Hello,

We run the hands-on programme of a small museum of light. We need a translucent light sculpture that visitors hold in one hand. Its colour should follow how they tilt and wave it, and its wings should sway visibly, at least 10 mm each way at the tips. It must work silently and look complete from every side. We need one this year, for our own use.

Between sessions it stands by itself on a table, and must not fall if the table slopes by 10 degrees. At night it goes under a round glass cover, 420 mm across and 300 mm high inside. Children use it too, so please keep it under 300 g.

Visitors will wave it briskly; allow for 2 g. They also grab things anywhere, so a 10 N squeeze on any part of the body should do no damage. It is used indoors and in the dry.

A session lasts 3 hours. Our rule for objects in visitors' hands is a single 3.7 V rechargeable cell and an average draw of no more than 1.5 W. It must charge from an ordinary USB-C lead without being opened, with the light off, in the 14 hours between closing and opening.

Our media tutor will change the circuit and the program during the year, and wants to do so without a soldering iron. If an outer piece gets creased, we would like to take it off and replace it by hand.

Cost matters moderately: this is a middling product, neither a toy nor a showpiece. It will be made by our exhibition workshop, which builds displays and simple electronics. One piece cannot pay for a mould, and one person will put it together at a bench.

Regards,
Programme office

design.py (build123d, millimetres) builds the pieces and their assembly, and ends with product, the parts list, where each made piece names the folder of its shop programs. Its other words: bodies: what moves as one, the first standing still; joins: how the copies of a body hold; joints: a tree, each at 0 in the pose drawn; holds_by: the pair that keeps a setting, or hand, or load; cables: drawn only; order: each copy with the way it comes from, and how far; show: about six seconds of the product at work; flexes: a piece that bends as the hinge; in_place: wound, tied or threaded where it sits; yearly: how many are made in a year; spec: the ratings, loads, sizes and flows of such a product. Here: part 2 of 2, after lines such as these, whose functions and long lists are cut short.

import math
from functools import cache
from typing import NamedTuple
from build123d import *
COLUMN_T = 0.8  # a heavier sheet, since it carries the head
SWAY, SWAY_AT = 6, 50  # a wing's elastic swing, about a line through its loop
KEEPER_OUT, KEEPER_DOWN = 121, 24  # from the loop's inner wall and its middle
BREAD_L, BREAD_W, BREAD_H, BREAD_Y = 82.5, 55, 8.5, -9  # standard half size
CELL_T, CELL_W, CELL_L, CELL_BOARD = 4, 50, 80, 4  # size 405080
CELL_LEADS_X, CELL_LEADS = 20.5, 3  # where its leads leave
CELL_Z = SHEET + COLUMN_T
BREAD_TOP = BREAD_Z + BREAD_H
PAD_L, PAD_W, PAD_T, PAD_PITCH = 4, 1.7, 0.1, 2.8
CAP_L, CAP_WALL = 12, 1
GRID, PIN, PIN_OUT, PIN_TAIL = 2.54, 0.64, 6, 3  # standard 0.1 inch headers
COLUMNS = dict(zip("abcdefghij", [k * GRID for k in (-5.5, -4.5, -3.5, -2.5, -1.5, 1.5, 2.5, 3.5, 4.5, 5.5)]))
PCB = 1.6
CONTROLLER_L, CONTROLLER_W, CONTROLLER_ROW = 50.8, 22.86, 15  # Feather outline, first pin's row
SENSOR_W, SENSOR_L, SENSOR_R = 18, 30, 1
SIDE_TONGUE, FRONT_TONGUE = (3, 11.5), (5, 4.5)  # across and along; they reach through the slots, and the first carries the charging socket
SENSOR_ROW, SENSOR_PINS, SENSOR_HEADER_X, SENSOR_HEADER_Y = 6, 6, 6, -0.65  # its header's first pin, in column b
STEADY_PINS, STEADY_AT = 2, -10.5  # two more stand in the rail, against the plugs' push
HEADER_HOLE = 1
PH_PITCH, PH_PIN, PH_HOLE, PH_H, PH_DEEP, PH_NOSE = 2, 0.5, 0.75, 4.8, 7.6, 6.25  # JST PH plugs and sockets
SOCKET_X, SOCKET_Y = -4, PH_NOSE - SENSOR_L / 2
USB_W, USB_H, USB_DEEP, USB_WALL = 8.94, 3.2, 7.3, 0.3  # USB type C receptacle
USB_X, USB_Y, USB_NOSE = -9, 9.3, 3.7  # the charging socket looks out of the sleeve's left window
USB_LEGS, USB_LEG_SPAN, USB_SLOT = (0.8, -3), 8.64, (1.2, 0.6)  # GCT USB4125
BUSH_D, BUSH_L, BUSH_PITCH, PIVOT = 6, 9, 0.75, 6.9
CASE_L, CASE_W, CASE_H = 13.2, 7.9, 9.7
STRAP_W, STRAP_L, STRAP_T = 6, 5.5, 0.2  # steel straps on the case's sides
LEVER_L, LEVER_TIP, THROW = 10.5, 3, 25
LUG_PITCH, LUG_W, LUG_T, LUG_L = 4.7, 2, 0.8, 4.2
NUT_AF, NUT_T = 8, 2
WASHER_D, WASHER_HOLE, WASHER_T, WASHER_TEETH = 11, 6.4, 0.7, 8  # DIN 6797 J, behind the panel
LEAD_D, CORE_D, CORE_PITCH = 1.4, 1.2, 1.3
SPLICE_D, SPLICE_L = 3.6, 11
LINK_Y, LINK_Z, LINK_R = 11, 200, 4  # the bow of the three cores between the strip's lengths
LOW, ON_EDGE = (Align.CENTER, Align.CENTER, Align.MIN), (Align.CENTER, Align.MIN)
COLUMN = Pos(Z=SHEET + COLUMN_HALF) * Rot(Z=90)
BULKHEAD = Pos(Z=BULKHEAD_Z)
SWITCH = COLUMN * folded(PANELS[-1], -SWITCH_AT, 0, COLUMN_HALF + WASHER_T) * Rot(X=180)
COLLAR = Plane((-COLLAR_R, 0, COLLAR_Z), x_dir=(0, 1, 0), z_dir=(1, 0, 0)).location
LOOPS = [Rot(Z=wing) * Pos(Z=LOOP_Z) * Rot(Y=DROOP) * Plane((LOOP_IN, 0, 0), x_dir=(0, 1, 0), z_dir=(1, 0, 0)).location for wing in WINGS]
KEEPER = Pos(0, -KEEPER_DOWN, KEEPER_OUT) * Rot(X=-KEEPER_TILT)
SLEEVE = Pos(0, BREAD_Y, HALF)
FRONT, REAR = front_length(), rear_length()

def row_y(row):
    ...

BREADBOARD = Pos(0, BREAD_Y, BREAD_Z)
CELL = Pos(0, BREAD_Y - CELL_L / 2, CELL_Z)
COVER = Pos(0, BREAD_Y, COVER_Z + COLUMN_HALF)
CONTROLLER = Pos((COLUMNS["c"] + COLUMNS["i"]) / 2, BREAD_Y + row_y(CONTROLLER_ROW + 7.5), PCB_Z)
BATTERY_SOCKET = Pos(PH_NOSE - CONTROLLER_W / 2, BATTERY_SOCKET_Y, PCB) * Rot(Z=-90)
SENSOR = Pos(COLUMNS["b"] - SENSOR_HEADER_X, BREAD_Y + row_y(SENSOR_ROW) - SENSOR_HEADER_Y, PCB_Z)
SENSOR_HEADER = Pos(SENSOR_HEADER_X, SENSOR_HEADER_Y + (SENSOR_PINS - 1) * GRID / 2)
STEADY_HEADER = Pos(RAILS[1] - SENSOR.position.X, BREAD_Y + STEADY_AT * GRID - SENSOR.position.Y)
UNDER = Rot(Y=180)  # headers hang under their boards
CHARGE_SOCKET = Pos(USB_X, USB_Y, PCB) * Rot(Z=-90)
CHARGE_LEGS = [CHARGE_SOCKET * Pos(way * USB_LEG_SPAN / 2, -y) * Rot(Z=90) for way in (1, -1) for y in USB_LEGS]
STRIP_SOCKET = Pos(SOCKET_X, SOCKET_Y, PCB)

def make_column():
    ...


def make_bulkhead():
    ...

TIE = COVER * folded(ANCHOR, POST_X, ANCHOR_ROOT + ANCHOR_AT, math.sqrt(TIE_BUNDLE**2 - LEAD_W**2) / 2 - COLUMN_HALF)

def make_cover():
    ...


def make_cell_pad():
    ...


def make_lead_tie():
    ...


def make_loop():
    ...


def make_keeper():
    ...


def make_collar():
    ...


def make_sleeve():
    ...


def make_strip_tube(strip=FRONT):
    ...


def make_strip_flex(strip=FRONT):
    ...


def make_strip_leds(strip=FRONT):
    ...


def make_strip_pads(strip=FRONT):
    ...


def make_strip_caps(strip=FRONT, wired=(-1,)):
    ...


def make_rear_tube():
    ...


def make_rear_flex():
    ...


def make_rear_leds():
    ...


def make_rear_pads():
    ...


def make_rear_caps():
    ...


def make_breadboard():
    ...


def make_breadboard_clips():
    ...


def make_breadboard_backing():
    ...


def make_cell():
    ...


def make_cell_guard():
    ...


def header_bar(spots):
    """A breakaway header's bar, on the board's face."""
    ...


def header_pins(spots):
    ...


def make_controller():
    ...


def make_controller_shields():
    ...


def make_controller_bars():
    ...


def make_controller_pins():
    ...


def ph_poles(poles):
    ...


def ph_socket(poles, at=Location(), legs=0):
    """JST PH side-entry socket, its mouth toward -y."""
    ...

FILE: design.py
def ph_plug(poles):
    with BuildPart() as plug:
        with Locations((0, 1.5 - PH_NOSE, 0.48)):
            Box(poles * PH_PITCH + 0.74, 7, PH_H - 0.96, align=LOW)
            Box(1.4, 7, PH_H - 0.48, align=LOW)  # key
        with Locations((0, -PH_NOSE - 1.5, 0.48)):  # grip
            Box(poles * PH_PITCH + 1.8, 1, PH_H - 0.96, align=LOW)
    return plug.part


def make_controller_socket():
    return ph_socket(2, BATTERY_SOCKET)


def make_battery_plug():
    return ph_plug(2)


def make_strip_socket():
    return ph_socket(3, legs=3.4)


def make_strip_plug():
    return ph_plug(3)


def pin_row(pins):
    return [(0, (k - (pins - 1) / 2) * GRID) for k in range(pins)]


def make_charge_socket():
    with BuildPart() as socket:
        with BuildSketch(Plane.XZ.offset(USB_NOSE)):
            with Locations((0, USB_H / 2)):
                SlotOverall(USB_W, USB_H)
        extrude(amount=-USB_DEEP)
        with BuildSketch(Plane.XZ.offset(USB_NOSE)):
            with Locations((0, USB_H / 2)):
                SlotOverall(USB_W - 2 * USB_WALL, USB_H - 2 * USB_WALL)
                Rectangle(6.7, 0.7, mode=Mode.SUBTRACT)  # the tongue
        extrude(amount=-6.2, mode=Mode.SUBTRACT)
        with Locations(*[(way * USB_LEG_SPAN / 2, -y, -1) for way in (1, -1) for y in USB_LEGS]):  # legs into the board's slots
            Box(USB_WALL, 0.8, 1 + USB_H / 2, align=LOW)
    return socket.part


def sensor_outline():
    with BuildSketch() as outline:
        Rectangle(SENSOR_W, SENSOR_L)
        with Locations((-SENSOR_W / 2, SENSOR_L / 2)):
            Rectangle(*SIDE_TONGUE, align=Align.MAX)
        with Locations((SENSOR_W / 2, -SENSOR_L / 2)):
            Rectangle(*FRONT_TONGUE, align=Align.MAX)
        fillet(outline.vertices(), SENSOR_R)
    return outline.sketch


def make_sensor_board():
    with BuildPart() as board:
        with BuildSketch():
            add(sensor_outline())
            with Locations(*[header * Pos(*pin) for header, pins in ((SENSOR_HEADER, SENSOR_PINS), (STEADY_HEADER, STEADY_PINS)) for pin in pin_row(pins)]):
                Circle(HEADER_HOLE / 2, mode=Mode.SUBTRACT)
            with Locations(*[(SOCKET_X + x, SOCKET_Y) for x in ph_poles(3)]):
                Circle(PH_HOLE / 2, mode=Mode.SUBTRACT)
            with Locations(*[Pos(Z=-PCB) * leg for leg in CHARGE_LEGS]):
                SlotOverall(*USB_SLOT, mode=Mode.SUBTRACT)
        extrude(amount=PCB)
    return board.part


def make_sensor_header_bar():
    return header_bar(pin_row(SENSOR_PINS))


def make_sensor_header_pins():
    return header_pins(pin_row(SENSOR_PINS))


def make_steady_header_bar():
    return header_bar(pin_row(STEADY_PINS))


def make_steady_header_pins():
    return header_pins(pin_row(STEADY_PINS))


def make_splice_sleeve():
    with BuildPart() as sleeve:
        Cylinder(SPLICE_D / 2, SPLICE_L)
        chamfer(sleeve.edges().filter_by(GeomType.CIRCLE), 0.4)
        Hole(CORE_D / 2)  # it is shrunk tight on the single core
        Cylinder(CORE_D + 0.1, SPLICE_L / 2, align=LOW, mode=Mode.SUBTRACT)  # room for the joint and the cores that leave it
    return sleeve.part


# ---------------------------------------------------------------- switch
def make_switch_bush():
    with BuildPart() as bush:
        with Locations((0, 0, -0.3)):  # steel cover over the case
            Box(CASE_L, CASE_W, 0.6)
        with Locations((0, 0, -STRAP_L)):  # its straps, bent down over the case's sides
            with GridLocations(0, CASE_W - STRAP_T, 1, 2):
                Box(STRAP_W, STRAP_T, STRAP_L, align=LOW)
        Cylinder(BUSH_D / 2, BUSH_L, align=LOW)
        chamfer(bush.edges().group_by(Axis.Z)[-1], 0.4)
        with Locations((BUSH_D / 2, 0, 0.5)):  # keyway
            Box(0.9, 1, BUSH_L, align=LOW, mode=Mode.SUBTRACT)
        with Locations((0, 0, PIVOT - 2.4)):
            Cylinder(2.2, BUSH_L, align=LOW, mode=Mode.SUBTRACT)
    return bush.part


def make_switch_case():
    with BuildPart() as case:
        with Locations((0, 0, -CASE_H)):
            Box(CASE_L - 2 * STRAP_T, CASE_W - 2 * STRAP_T, CASE_H - 0.6, align=LOW)
        chamfer(case.edges().group_by(Axis.Z)[0], 0.5)
    return case.part


def make_switch_lever():
    reach = BUSH_L - PIVOT + LEVER_L - LEVER_TIP / 2
    with BuildPart() as lever:
        with Locations(Location((0, 0, PIVOT), (0, -THROW / 2, 0))):
            Sphere(2.15)
            Cone(1, LEVER_TIP / 2, reach, align=LOW)
            with Locations((0, 0, reach)):
                Sphere(LEVER_TIP / 2)
    return lever.part


def make_switch_lugs():
    with BuildPart() as lugs:
        with BuildSketch(*[Plane.YZ.offset(k * LUG_PITCH) for k in (-1, 0, 1)]):
            with Locations((0, -CASE_H - LUG_L / 2)):
                Rectangle(LUG_W, LUG_L)
            with Locations((0, -CASE_H - LUG_L + 1.5)):
                Circle(0.6, mode=Mode.SUBTRACT)
        extrude(amount=LUG_T / 2, both=True)
    return lugs.part


def make_switch_washer():
    with BuildPart() as washer:
        with BuildSketch():
            Circle(WASHER_D / 2)
            Circle(WASHER_HOLE / 2, mode=Mode.SUBTRACT)
            with PolarLocations(WASHER_HOLE / 2, WASHER_TEETH):
                Rectangle(2, 1, mode=Mode.SUBTRACT)
        extrude(amount=WASHER_T)
    return washer.part


def make_switch_nut():
    with BuildPart() as nut:
        with BuildSketch():
            RegularPolygon(NUT_AF / 2, 6, major_radius=False)
            Circle(BUSH_D / 2, mode=Mode.SUBTRACT)
        extrude(amount=NUT_T)
        Cone(NUT_AF / 2 + 3.4, NUT_AF / 2 - 0.1, NUT_T, align=LOW, mode=Mode.INTERSECT)
    return nut.part


# ---------------------------------------------------------------- wiring
UP, DOWN = (0, 0, 1), (0, 0, -1)
BATTERY_PLUG, STRIP_PLUG = CONTROLLER * BATTERY_SOCKET, SENSOR * STRIP_SOCKET
GND_ROW, BAT_ROW, EN_ROW, USB_ROW, DATA_ROW, SCL_ROW, SDA_ROW = [CONTROLLER_ROW + k for k in (3, 4, 5, 6, 13, 14, 15)]  # Feather pins
SENSOR_NETS = ("SCL", "SDA", "PIXELS", "VSW", "GND", "VUSB")  # the sensor board's header, from the front
SPLICES = [Plane((-37, -47, 33), z_dir=(-0.65, 0.1, -0.75)), Plane((-43, -54, 16), z_dir=(1, 0.1, -0.45))]


def way(point, heading):
    return ["frame", [round(v, 2) for v in point], [round(v, 3) for v in Vector(heading).normalized()]]


def terminal(place, point, heading):
    return way((place * Pos(*point)).position, Plane(place).from_local_coords(heading) - place.position)


def in_splice(splice, along, beside=0):
    return terminal(splice.location, (beside, 0, along * SPLICE_L / 2), UP)


def hole(column, row, heading):
    return way((COLUMNS[column], BREAD_Y + row_y(row), BREAD_TOP), heading)


def plug_pole(plug, x, heading=1):
    return terminal(plug, (x, -PH_NOSE - 2, PH_H / 2), (0, heading, 0))


def strip_end(strip, end, pole):
    """The two points by which a core passes an end cap and reaches its pad, in the way that the data runs."""
    points = [terminal(strip.place * strip.at(strip.ends[end]), (end * x, PAD_PITCH * pole, 0.1), (1, 0, 0)) for x in (2 * CAP_WALL, -PAD_L / 4)]
    return points[::-end]


def cell_lead(pole, finish):
    """A lead of the cell: from its protection board round the loop on the right, and back under the strip to its plug."""
    lane = 0.8 * pole
    y = 41 + lane
    return {"d": LEAD_D, "finish": finish, "through": [
        way((CELL_LEADS_X - pole * CELL_LEADS / 2, BREAD_Y + CELL_L / 2, CELL_Z + CELL_T / 2), (0, 1, 0)), way((29, y, 4), (1, 0, 0.1)),
        way((43, y, 9), (1, 0, 0.75)), way((55 + lane, y, 29), UP), way((41, y, 45 + lane), (-1, 0, 0)),
        way((22, y, 37), (-1, -0.1, -0.5)), way((9 - lane, 27, 32), (-0.3, -1, -0.1)), way((-3, 11 + lane, 27), (-1, 0, -0.3)), way((-18, 11 + lane, 23), (-1, 0, -0.2)),
        way((-24.5 - lane, 2, 22), (0, -1, 0)), plug_pole(BATTERY_PLUG, pole)]}


def strip_core(pole, finish, *loop):
    """A core of the strip's lead: from its plug round a short loop at the left, back inside the sleeve along the breadboard, and through the tie to its pad."""
    lane, lying, tie = CORE_PITCH * pole, BREAD_TOP + CORE_D / 2, TIE.position
    cap, pad = strip_end(REAR, -1, pole)
    right, back, x, floor = (1, 0, 0), (0, 1, 0), tie.X + lane, 4.2 + lane
    return wire(finish, plug_pole(STRIP_PLUG, PH_PITCH * pole, -1), way((-27.5, -54.8 - lane, 22.5), (-1, 0, 0)), *loop,
                way((-28, -51.4 - lane, lying), right), way((-22.3, -50.8 - lane, lying), right), way((-16.8 + lane, -45.3, lying), back), way((x, -30, lying), back),
                *[way((tie.X + CORE_D * pole, tie.Y + y, lying), back) for y in (-3, 3)], way((x, 47.5, 12), DOWN), way((x, 47.5, 9), DOWN),
                way((-12.5, 47.5, floor), right), way((cap[1][0] - 4, 47.5, floor), right), cap, pad)


def link_core(pole, finish):
    """A core from the top of the rear length over to the top of the front one."""
    bow = [way((-PAD_PITCH * pole, LINK_Y + y, LINK_Z + z), (0, -z, y)) for y, z in ((LINK_R, 0), (0, LINK_R), (-LINK_R, 0))]
    return wire(finish, *strip_end(REAR, 1, pole), *bow, *strip_end(FRONT, -1, pole))


def wire(finish, *ways):
    return {"d": CORE_D, "finish": finish, "through": list(ways)}


def sensor_hole(net, heading, up=0):
    return way((COLUMNS["d"], BREAD_Y + row_y(SENSOR_ROW + SENSOR_NETS.index(net)), BREAD_TOP + up), heading)


def jumper(net, finish, column, row, *between):
    """It rises beside the way of a plug to the controller's own socket, and arches over it."""
    return wire(finish, sensor_hole(net, UP), sensor_hole(net, UP, 7), *between, hole(column, row, DOWN))


def under_strip(row):
    return way((-8.5, BREAD_Y + row_y(row), 25), (-1, 0, 0))


if __name__ == "__main__":
    loop, keeper, splice = make_loop(), make_keeper(), make_splice_sleeve()
    assembly = Compound(children=[
        COLUMN * make_column(),  # Column-1
        BULKHEAD * make_bulkhead(),  # Bulkhead-1
        COLLAR * make_collar(),  # Collar-1
        *[place * loop for place in LOOPS],  # Winged loop
        *[place * KEEPER * keeper for place in LOOPS],  # Keeper
        SLEEVE * make_sleeve(),  # Sleeve-1
        COVER * make_cover(),  # Cell cover-1
        COVER * make_cell_pad(),  # Cell pad-1
        TIE * make_lead_tie(),  # Lead tie-1
        FRONT.place * make_strip_tube(),  # Strip tube-1
        FRONT.place * make_strip_flex(),  # Strip circuit-1
        FRONT.place * make_strip_leds(),  # Strip LEDs-1
        FRONT.place * make_strip_pads(),  # Strip pads-1
        FRONT.place * make_strip_caps(),  # Strip end caps-1
        REAR.place * make_rear_tube(),  # Rear strip tube-1
        REAR.place * make_rear_flex(),  # Rear strip circuit-1
        REAR.place * make_rear_leds(),  # Rear strip LEDs-1
        REAR.place * make_rear_pads(),  # Rear strip pads-1
        REAR.place * make_rear_caps(),  # Rear strip end caps-1
        BREADBOARD * make_breadboard(),  # Breadboard-1
        BREADBOARD * make_breadboard_clips(),  # Breadboard clips-1
        BREADBOARD * make_breadboard_backing(),  # Breadboard backing-1
        CELL * make_cell(),  # Cell-1
        CELL * make_cell_guard(),  # Cell protection board-1
        CONTROLLER * make_controller(),  # Controller-1
        CONTROLLER * make_controller_shields(),  # Controller shields-1
        CONTROLLER * UNDER * make_controller_bars(),  # Controller header bars-1
        CONTROLLER * UNDER * make_controller_pins(),  # Controller header pins-1
        CONTROLLER * make_controller_socket(),  # Controller battery socket-1
        BATTERY_PLUG * make_battery_plug(),  # Battery plug-1
        SENSOR * make_sensor_board(),  # Sensor board-1
        SENSOR * SENSOR_HEADER * UNDER * make_sensor_header_bar(),  # Sensor header bar-1
        SENSOR * SENSOR_HEADER * UNDER * make_sensor_header_pins(),  # Sensor header pins-1
        SENSOR * STEADY_HEADER * UNDER * make_steady_header_bar(),  # Steady header bar-1
        SENSOR * STEADY_HEADER * UNDER * make_steady_header_pins(),  # Steady header pins-1
        SENSOR * CHARGE_SOCKET * make_charge_socket(),  # Charge socket-1
        STRIP_PLUG * make_strip_socket(),  # Strip socket-1
        STRIP_PLUG * make_strip_plug(),  # Strip plug-1
        SWITCH * make_switch_bush(),  # Switch bush-1
        SWITCH * make_switch_case(),  # Switch case-1
        SWITCH * make_switch_lugs(),  # Switch terminals-1
        SWITCH * make_switch_lever(),  # Switch lever-1
        SWITCH * make_switch_washer(),  # Switch washer-1
        SWITCH * Pos(Z=WASHER_T + COLUMN_T) * make_switch_nut(),  # Switch nut-1
        *[place.location * splice for place in SPLICES],  # Splice sleeve
    ])


def frosted(folder):
    return {"folder": folder, "material": "PET", "finish": "frosted clear", "flexible": True}


def bought(name, material, finish, grams, **more):
    return {"bought": name, "material": material, "finish": finish, "grams": grams, **more}


def copies(*pieces):
    return [f"{piece}-1" for piece in pieces]


def pointing(place, heading):
    return list(Plane(place).from_local_coords(heading) - place.position)


LED_STRIP = "addressable LED strip WS2812B, 60 a metre, 16 pixels, 3.5 to 5.3 V, run at 0.55 W, in silicone sleeve"
REAR_STRIP = "addressable LED strip WS2812B, 60 a metre, 11 pixels, 3.5 to 5.3 V, run at 0.38 W, in silicone sleeve"
HALF_BREADBOARD = "solderless breadboard, half size, 400 contacts"
POUCH = "lithium pouch cell 405080, 3.7 V, 2 Ah, 4 x 50 x 80, with protection board"
FEATHER = "microcontroller module ESP32-S2, Feather outline, 3.3 V, with USB-C, cell charger and headers"
TOGGLE = "miniature toggle switch MTS-102 with steel straps, M6 bush, on-on, SPDT, 3 A 250 V"
HEADER, SHORT_HEADER = "pin header 1x6, 2.54 mm pitch, straight", "pin header 1x2, 2.54 mm pitch, straight"
OVER_LEVER = [pointing(SWITCH, (0, 0, BUSH_L)), pointing(SWITCH * Rot(Y=-THROW / 2), (0, 0, 20))]
WING_NAMES = ("right wing", "rear wing", "left wing")

product = {
    "name": "Hand-held light sculpture",
    "yearly": 1,
    "pieces": {
        "Column": frosted("column"),
        "Bulkhead": frosted("bulkhead"),
        "Collar": frosted("collar"),
        "Winged loop": frosted("winged_loop"),
        "Keeper": frosted("keeper"),
        "Sleeve": frosted("sleeve"),
        "Cell cover": frosted("cell_cover"),
        "Sensor board": {"folder": "sensor_board", "material": "FR4", "finish": "black solder mask"},
        "Strip tube": bought(LED_STRIP, "silicone", "clear", 7.1),
        "Strip circuit": bought(LED_STRIP, "copper on polyimide", "#15171f paint", 2.6, flexible=True),
        "Strip LEDs": bought(LED_STRIP, "plastic", "white plastic", 1.4),
        "Strip pads": bought(LED_STRIP, "copper", "copper", 0.3, flexible=True),
        "Strip end caps": bought(LED_STRIP, "silicone", "frosted clear", 1.2),
        "Rear strip tube": bought(REAR_STRIP, "silicone", "clear", 4.9),
        "Rear strip circuit": bought(REAR_STRIP, "copper on polyimide", "#15171f paint", 1.8, flexible=True),
        "Rear strip LEDs": bought(REAR_STRIP, "plastic", "white plastic", 1),
        "Rear strip pads": bought(REAR_STRIP, "copper", "copper", 0.2, flexible=True),
        "Rear strip end caps": bought(REAR_STRIP, "silicone", "frosted clear", 1.2),
        "Breadboard": bought(HALF_BREADBOARD, "ABS", "white plastic", 24),
        "Breadboard clips": bought(HALF_BREADBOARD, "phosphor bronze", "nickel", 14, flexible=True),
        "Breadboard backing": bought(HALF_BREADBOARD, "adhesive foam tape", "#e2c75a plastic", 0.8),
        "Cell": bought(POUCH, "cell in aluminium foil", "aluminium", 33.7),
        "Cell protection board": bought(POUCH, "polyimide tape over a board", "#c98a1e plastic", 1.3),
        "Cell pad": bought("self-adhesive foam pad 20 x 40 x 1", "foam", "white plastic", 0.1),
        "Controller": bought(FEATHER, "FR4", "black paint", 4.5),
        "Controller shields": bought(FEATHER, "nickel silver", "nickel", 1.3),
        "Controller header bars": bought(FEATHER, "PBT-GF30", "black plastic", 0.6),
        "Controller header pins": bought(FEATHER, "brass", "gold", 1.1),
        "Controller battery socket": bought(FEATHER, "PA6", "black plastic", 0.3),
        "Battery plug": bought("plug JST PHR-2, 2 poles, 2 mm pitch, 2 A", "PA6", "white plastic", 0.2),
        "Sensor header bar": bought(HEADER, "PBT-GF30", "black plastic", 0.1),
        "Sensor header pins": bought(HEADER, "brass", "gold", 0.24),
        "Steady header bar": bought(SHORT_HEADER, "PBT-GF30", "black plastic", 0.04),
        "Steady header pins": bought(SHORT_HEADER, "brass", "gold", 0.08),
        "Charge socket": bought("USB type C receptacle GCT USB4125, 6 contacts, 5 V 3 A", "stainless steel", "nickel", 0.6),
        "Strip socket": bought("socket JST S3B-PH-K, 3 poles, 2 mm pitch, 2 A", "PA6 with tinned brass pins", "#eadfc0 plastic", 0.3),
        "Strip plug": bought("plug JST PHR-3, 3 poles, 2 mm pitch, 2 A", "PA6", "#eadfc0 plastic", 0.2),
        "Switch bush": bought(TOGGLE, "brass", "nickel plated", 1.7, threads=[{"male": True, "d": BUSH_D, "pitch": BUSH_PITCH, "from": [0, 0, 0.5], "to": [0, 0, BUSH_L]}]),
        "Switch case": bought(TOGGLE, "thermoset plastic", "#1c2a8c plastic", 1.2),
        "Switch terminals": bought(TOGGLE, "brass", "tinned", 0.18),
        "Switch lever": bought(TOGGLE, "brass", "chrome", 0.9),
        "Switch washer": bought("toothed lock washer DIN 6797 J 6.4, 11 x 0.7", "spring steel", "zinc steel", 0.3),
        "Switch nut": bought("thin panel nut M6x0.75, hexagon 8, 2 thick, brass", "brass", "nickel", 0.52, threads=[{"male": False, "d": BUSH_D, "pitch": BUSH_PITCH, "from": [0, 0, 0], "to": [0, 0, NUT_T]}]),
        "Lead tie": bought("cable tie 2.5 x 100, nylon, 80 N", "pa66", "natural white nylon", 0.3, flexible=True),
        "Splice sleeve": bought("heat-shrink sleeve 4 x 11, dual wall, shrinks 4:1 to a bore of 1", "polyolefin", "black rubber", 0.1),
    },
    "bodies": {"frame": ["Column-1"], "lever": ["Switch lever-1"], **{f"{name} tip": [f"Keeper-{k}"] for k, name in enumerate(WING_NAMES, 1)}},
    "joins": [
        ["Bulkhead-1", "Column-1", "snap"],  # the panels spring onto its tenons, and the collar keeps them there
        ["Collar-1", "Bulkhead-1", "snap"],  # it stands on the panels' edges, buttoned on the four hammer heads
        *[[f"Winged loop-{k}", "Collar-1", "snap"] for k in (1, 2, 3)],
        *[[f"Keeper-{k}", f"Winged loop-{k}", "clamp"] for k in (1, 2, 3)],
        ["Breadboard-1", "Column-1", "snap"],  # under the trough's four barbs
        *[["Sensor board-1", holder, "snap"] for holder in copies("Column", "Cell cover")],  # its tongues lie in their slots
        ["Cell pad-1", "Cell cover-1", "glue"],
        ["Lead tie-1", "Cell cover-1", "tie"],
        *[[tube, "Column-1", "clamp"] for tube in copies("Strip tube", "Rear strip tube")],  # under the clips
        *[[f"{strip} LEDs-1", f"{strip} circuit-1", "solder"] for strip in ("Strip", "Rear strip")],
        *[[f"{strip} pads-1", f"{strip} circuit-1", "glue"] for strip in ("Strip", "Rear strip")],  # copper laminated to the film
        *[[part, "Controller-1", "solder"] for part in copies("Controller header pins", "Controller shields", "Controller battery socket")],
        *[[pins, "Breadboard clips-1", "clamp"] for pins in copies("Controller header pins", "Sensor header pins", "Steady header pins")],
        *[[part, "Sensor board-1", "solder"] for part in copies("Sensor header pins", "Steady header pins", "Strip socket", "Charge socket")],
        ["Strip plug-1", "Strip socket-1", "press"],  # a friction lock that pulls apart by hand
        ["Battery plug-1", "Controller battery socket-1", "press"],  # likewise
    ],
    "joints": [
        {"name": "toggle", "type": "hinge", "on": "frame", "moves": "lever", "at": list((SWITCH * Pos(Z=PIVOT)).position), "axis": pointing(SWITCH, (0, 1, 0)),
         "range": [0, THROW], "holds_by": copies("Switch lever", "Switch bush")},
        # Nothing drives a wing: it sways as the hand moves the sculpture. It has no pin and no stop: its loop and bands bend all along
        *[{"name": name, "type": "hinge", "on": "frame", "moves": f"{name} tip", "at": list((place * Pos(0, -KEEPER_DOWN, SWAY_AT)).position), "axis": pointing(place, (0, 1, 0)),
           "range": [-SWAY, SWAY], "flexes": f"Winged loop-{k}"} for k, (name, place) in enumerate(zip(WING_NAMES, LOOPS), 1)],
    ],

    # Cell rail: 3.7 V from the pouch cell, 2 A at most by its protection board, by the battery plug to the controller.
    # Charging rail: 5 V, 0.2 A, from the charge socket through a Schottky diode and the yellow jumper to the controller's USB pin and its charger, with the switch on or off.
    # Switched rail: from the controller's BAT pin through the toggle switch to the upper splice, and from there to the sensor board and the controller's EN pin.
    #   The switch's feed is a stranded wire with a tinned end. It lies in a slack bow under the switch, which moves with the springy front panel
    #   Switched off, 1 kilohm on the sensor board pulls EN to 0.1 V; a diode before the sensor's regulator keeps the bus from holding it up.
    # Strip rail: from the switched rail through a resettable fuse that holds 0.5 A and trips at 1 A, by the red and black cores and their links.
    #   Its lead runs inside the sleeve and is tied to the cover just before the strip, so that a pull on its loop reaches no pad
    #   The controller's program runs the strip at 0.25 A mean and 0.5 A peak
    # 3.3 V rails: the controller's own regulator, 0.1 A; the sensor board's regulator, 1 mA, for the accelerometer. Ground: the black jumper.
    # Accelerometer: SDA by the orange jumper, SCL by the green one.
    # Strip: data from pin 5 by the white jumper, through 330 ohms on the sensor board, by the green core to the rear length and its link to the front one.
    "cables": [
        cell_lead(-1, "red plastic"),
        cell_lead(1, "black plastic"),
        wire("red plastic", hole("a", BAT_ROW, UP), way((-14.5, -7, 27), (-0.1, -1, 0)), way((-16, -25, 24), (0, -1, 0)), way((-14, -44, 26), (0.2, -1, 0.1)),
             way((-9, -53, 31), (1, 0, 0.8)), way((0, -43, 33), (0.1, 1, 0)), way((0, -37.5, 38), UP), terminal(SWITCH, (0, 0, -CASE_H - LUG_L), UP)),
        wire("red plastic", terminal(SWITCH, (-LUG_PITCH - LUG_T / 2, 0, -CASE_H - LUG_L + 1.5), (-1, 0, 0)), way((-1, -49, 55), (-0.4, -1, 0.1)), way((-9, -53, 54), (-1, 0, -0.2)), way((-22, -52, 48), (-1, 0.2, -0.7)),
             in_splice(SPLICES[0], -1), in_splice(SPLICES[0], 0)),
        wire("red plastic", in_splice(SPLICES[0], 0), in_splice(SPLICES[0], 1, 0.65), way((-41, -37, 25), (0.8, 1, 0.4)), way((-28, -27, 30), (1, 0.2, 0)),
             way((-12, -25.5, 26), (1, 0, -0.3)), sensor_hole("VSW", DOWN)),
        wire("red plastic", in_splice(SPLICES[0], 0), in_splice(SPLICES[0], 1, -0.65), way((-44, -37, 24), (0.3, 1, 0.3)), way((-32, -22, 31), (0.7, 1, 0)),
             way((-21, -1, 26.5), (0.7, 1, -0.2)), hole("a", EN_ROW, DOWN)),
        strip_core(-1, "red plastic", way((-37, -51.5, 27.5), (-1, 0.2, 0.1)), way((-42.5, -50.5, 23), DOWN), way((-36, -50.1, 17.5), (1, 0, -0.2))),
        strip_core(0, "green plastic", way((-33, -54, 24.5), (-1, 0.2, 0)), way((-37, -52.7, 20.7), DOWN), way((-33, -51.5, 16.8), (1, 0, 0))),
        strip_core(1, "black plastic", way((-35, -56, 29), (-0.5, 0, 1)), way((-42, -55.5, 35), (-1, 0, 0)), way((-51, -55, 24), DOWN), in_splice(SPLICES[1], -1), in_splice(SPLICES[1], 1)),
        *[link_core(pole, f"{colour} plastic") for pole, colour in ((-1, "red"), (0, "green"), (1, "black"))],
        jumper("GND", "black plastic", "j", GND_ROW, way((-2, -21.5, 27.5), (1, 0.4, 0)), way((11, -9, 25), (0.6, 1, -0.4))),
        jumper("VUSB", "yellow plastic", "a", USB_ROW, way((-6.5, -16.5, 27), (0, 1, 0)), way((-9, 1, 25.5), (-0.8, 1, -0.3))),
        jumper("PIXELS", "white plastic", "a", DATA_ROW, way((2, -22, 31), (0.5, 1, 0.2)), way((3, 14, 24.5), (-0.2, 1, 0)), under_strip(DATA_ROW)),
        jumper("SCL", "green plastic", "a", SCL_ROW, way((4, -27, 33), (0.5, 1, 0.1)), way((6, 15, 24.5), (-0.2, 1, 0)), under_strip(SCL_ROW)),
        jumper("SDA", "orange plastic", "a", SDA_ROW, way((1, -28, 29), (1, 0.6, 0.2)), way((12, 12, 25.5), (-0.2, 1, -0.1)), under_strip(SDA_ROW)),
    ],
    "order": [
        {"group": "sensor", "steps": [
            {"put": copies("Sensor board")},
            {"put": copies("Charge socket"), "from": UP, "travel": 10},
            {"put": copies("Sensor header bar", "Sensor header pins"), "from": DOWN, "travel": 10},
            {"put": copies("Steady header bar", "Steady header pins"), "from": DOWN, "travel": 10},
            {"put": copies("Strip socket"), "from": UP, "travel": 10},
        ]},
        {"group": "circuit", "steps": [
            {"put": copies("Breadboard", "Breadboard clips", "Breadboard backing")},  # its liner stays on
            {"put": copies("Controller", "Controller shields", "Controller header bars", "Controller header pins", "Controller battery socket"), "from": UP, "travel": 15},
            {"put": ["@sensor"], "from": UP, "travel": 15},
            {"put": copies("Strip plug"), "from": [0, -1, 0], "travel": 12},
        ]},
        {"group": "cover", "steps": [{"put": copies("Cell cover")}, {"put": copies("Cell pad"), "from": DOWN, "travel": 10}]},
        {"group": "switch", "steps": [
            {"put": copies("Switch bush", "Switch case", "Switch terminals", "Switch lever")},
            {"put": copies("Switch washer"), "path": OVER_LEVER},
        ]},
        {"put": copies("Column")},  # its top lock stays open until the strip and the bulkhead are in
        {"put": copies("Cell", "Cell protection board"), "path": [[0, 0, 20], [70, 0, 0]]},
        {"put": ["@cover"], "path": [[0, 0, 20], [75, 0, 0]]},
        {"put": ["@circuit"], "path": [[0, 0, 12], [75, 0, 0]]},  # the left edge goes under its barbs, with the charging socket through its wall; the right is swung down, with the cover's slotted tab held back
        {"put": ["@switch"], "path": [[20 * v for v in pointing(SWITCH, DOWN)], [60, 0, 0]]},
        {"put": copies("Switch nut"), "path": OVER_LEVER},
        {"put": copies("Strip tube", "Strip circuit", "Strip LEDs", "Strip pads", "Strip end caps"), "in_place": "threaded"},  # slipped under the clips, cold; its tail goes through the eye and is capped after
        {"put": copies("Rear strip tube", "Rear strip circuit", "Rear strip LEDs", "Rear strip pads", "Rear strip end caps"), "in_place": "threaded"},
        {"put": copies("Lead tie"), "in_place": "tied"},
        {"put": copies("Bulkhead"), "path": [[0, 0, -35], [90, 0, 0]]},  # raised between the panels, which are spread for its tenons
        {"put": copies("Sleeve"), "from": DOWN, "travel": 60},  # it is wrapped round the floor and the boards, and closed by its tab
        {"put": ["Splice sleeve-1", "Splice sleeve-2"], "from": [-1, 0, 0], "travel": 20},  # slid along their wires and shrunk
        {"put": copies("Collar"), "from": UP, "travel": 145},  # it is wrapped round the column, buttoned on the bulkhead, and closed by its tab
        *[{"put": [f"Winged loop-{k}"], "from": UP, "travel": 130} for k in (1, 2, 3)],  # before this its walls are sprung apart, its fringes meshed and their tips led through the gates
        *[{"put": [f"Keeper-{k}"], "from": pointing(place, (0, -0.1, 1)), "travel": 70} for k, place in enumerate(LOOPS, 1)],
        {"put": copies("Battery plug"), "from": [-1, 0, 0], "travel": 45},  # last, through the sleeve's window, so that nothing is soldered live
    ],
    "show": [
        {"move": {"toggle": THROW}, "seconds": 1},
        {"light": True, "seconds": 1},
        *[{"move": dict.fromkeys(WING_NAMES, SWAY * share), "seconds": 0.8} for share in (1, -1, 0.6, -0.3, 0)],
    ],
    "spec": {"volts": 3.7, "watts": 1.5, "run_hours": 3, "grams": 230},
}
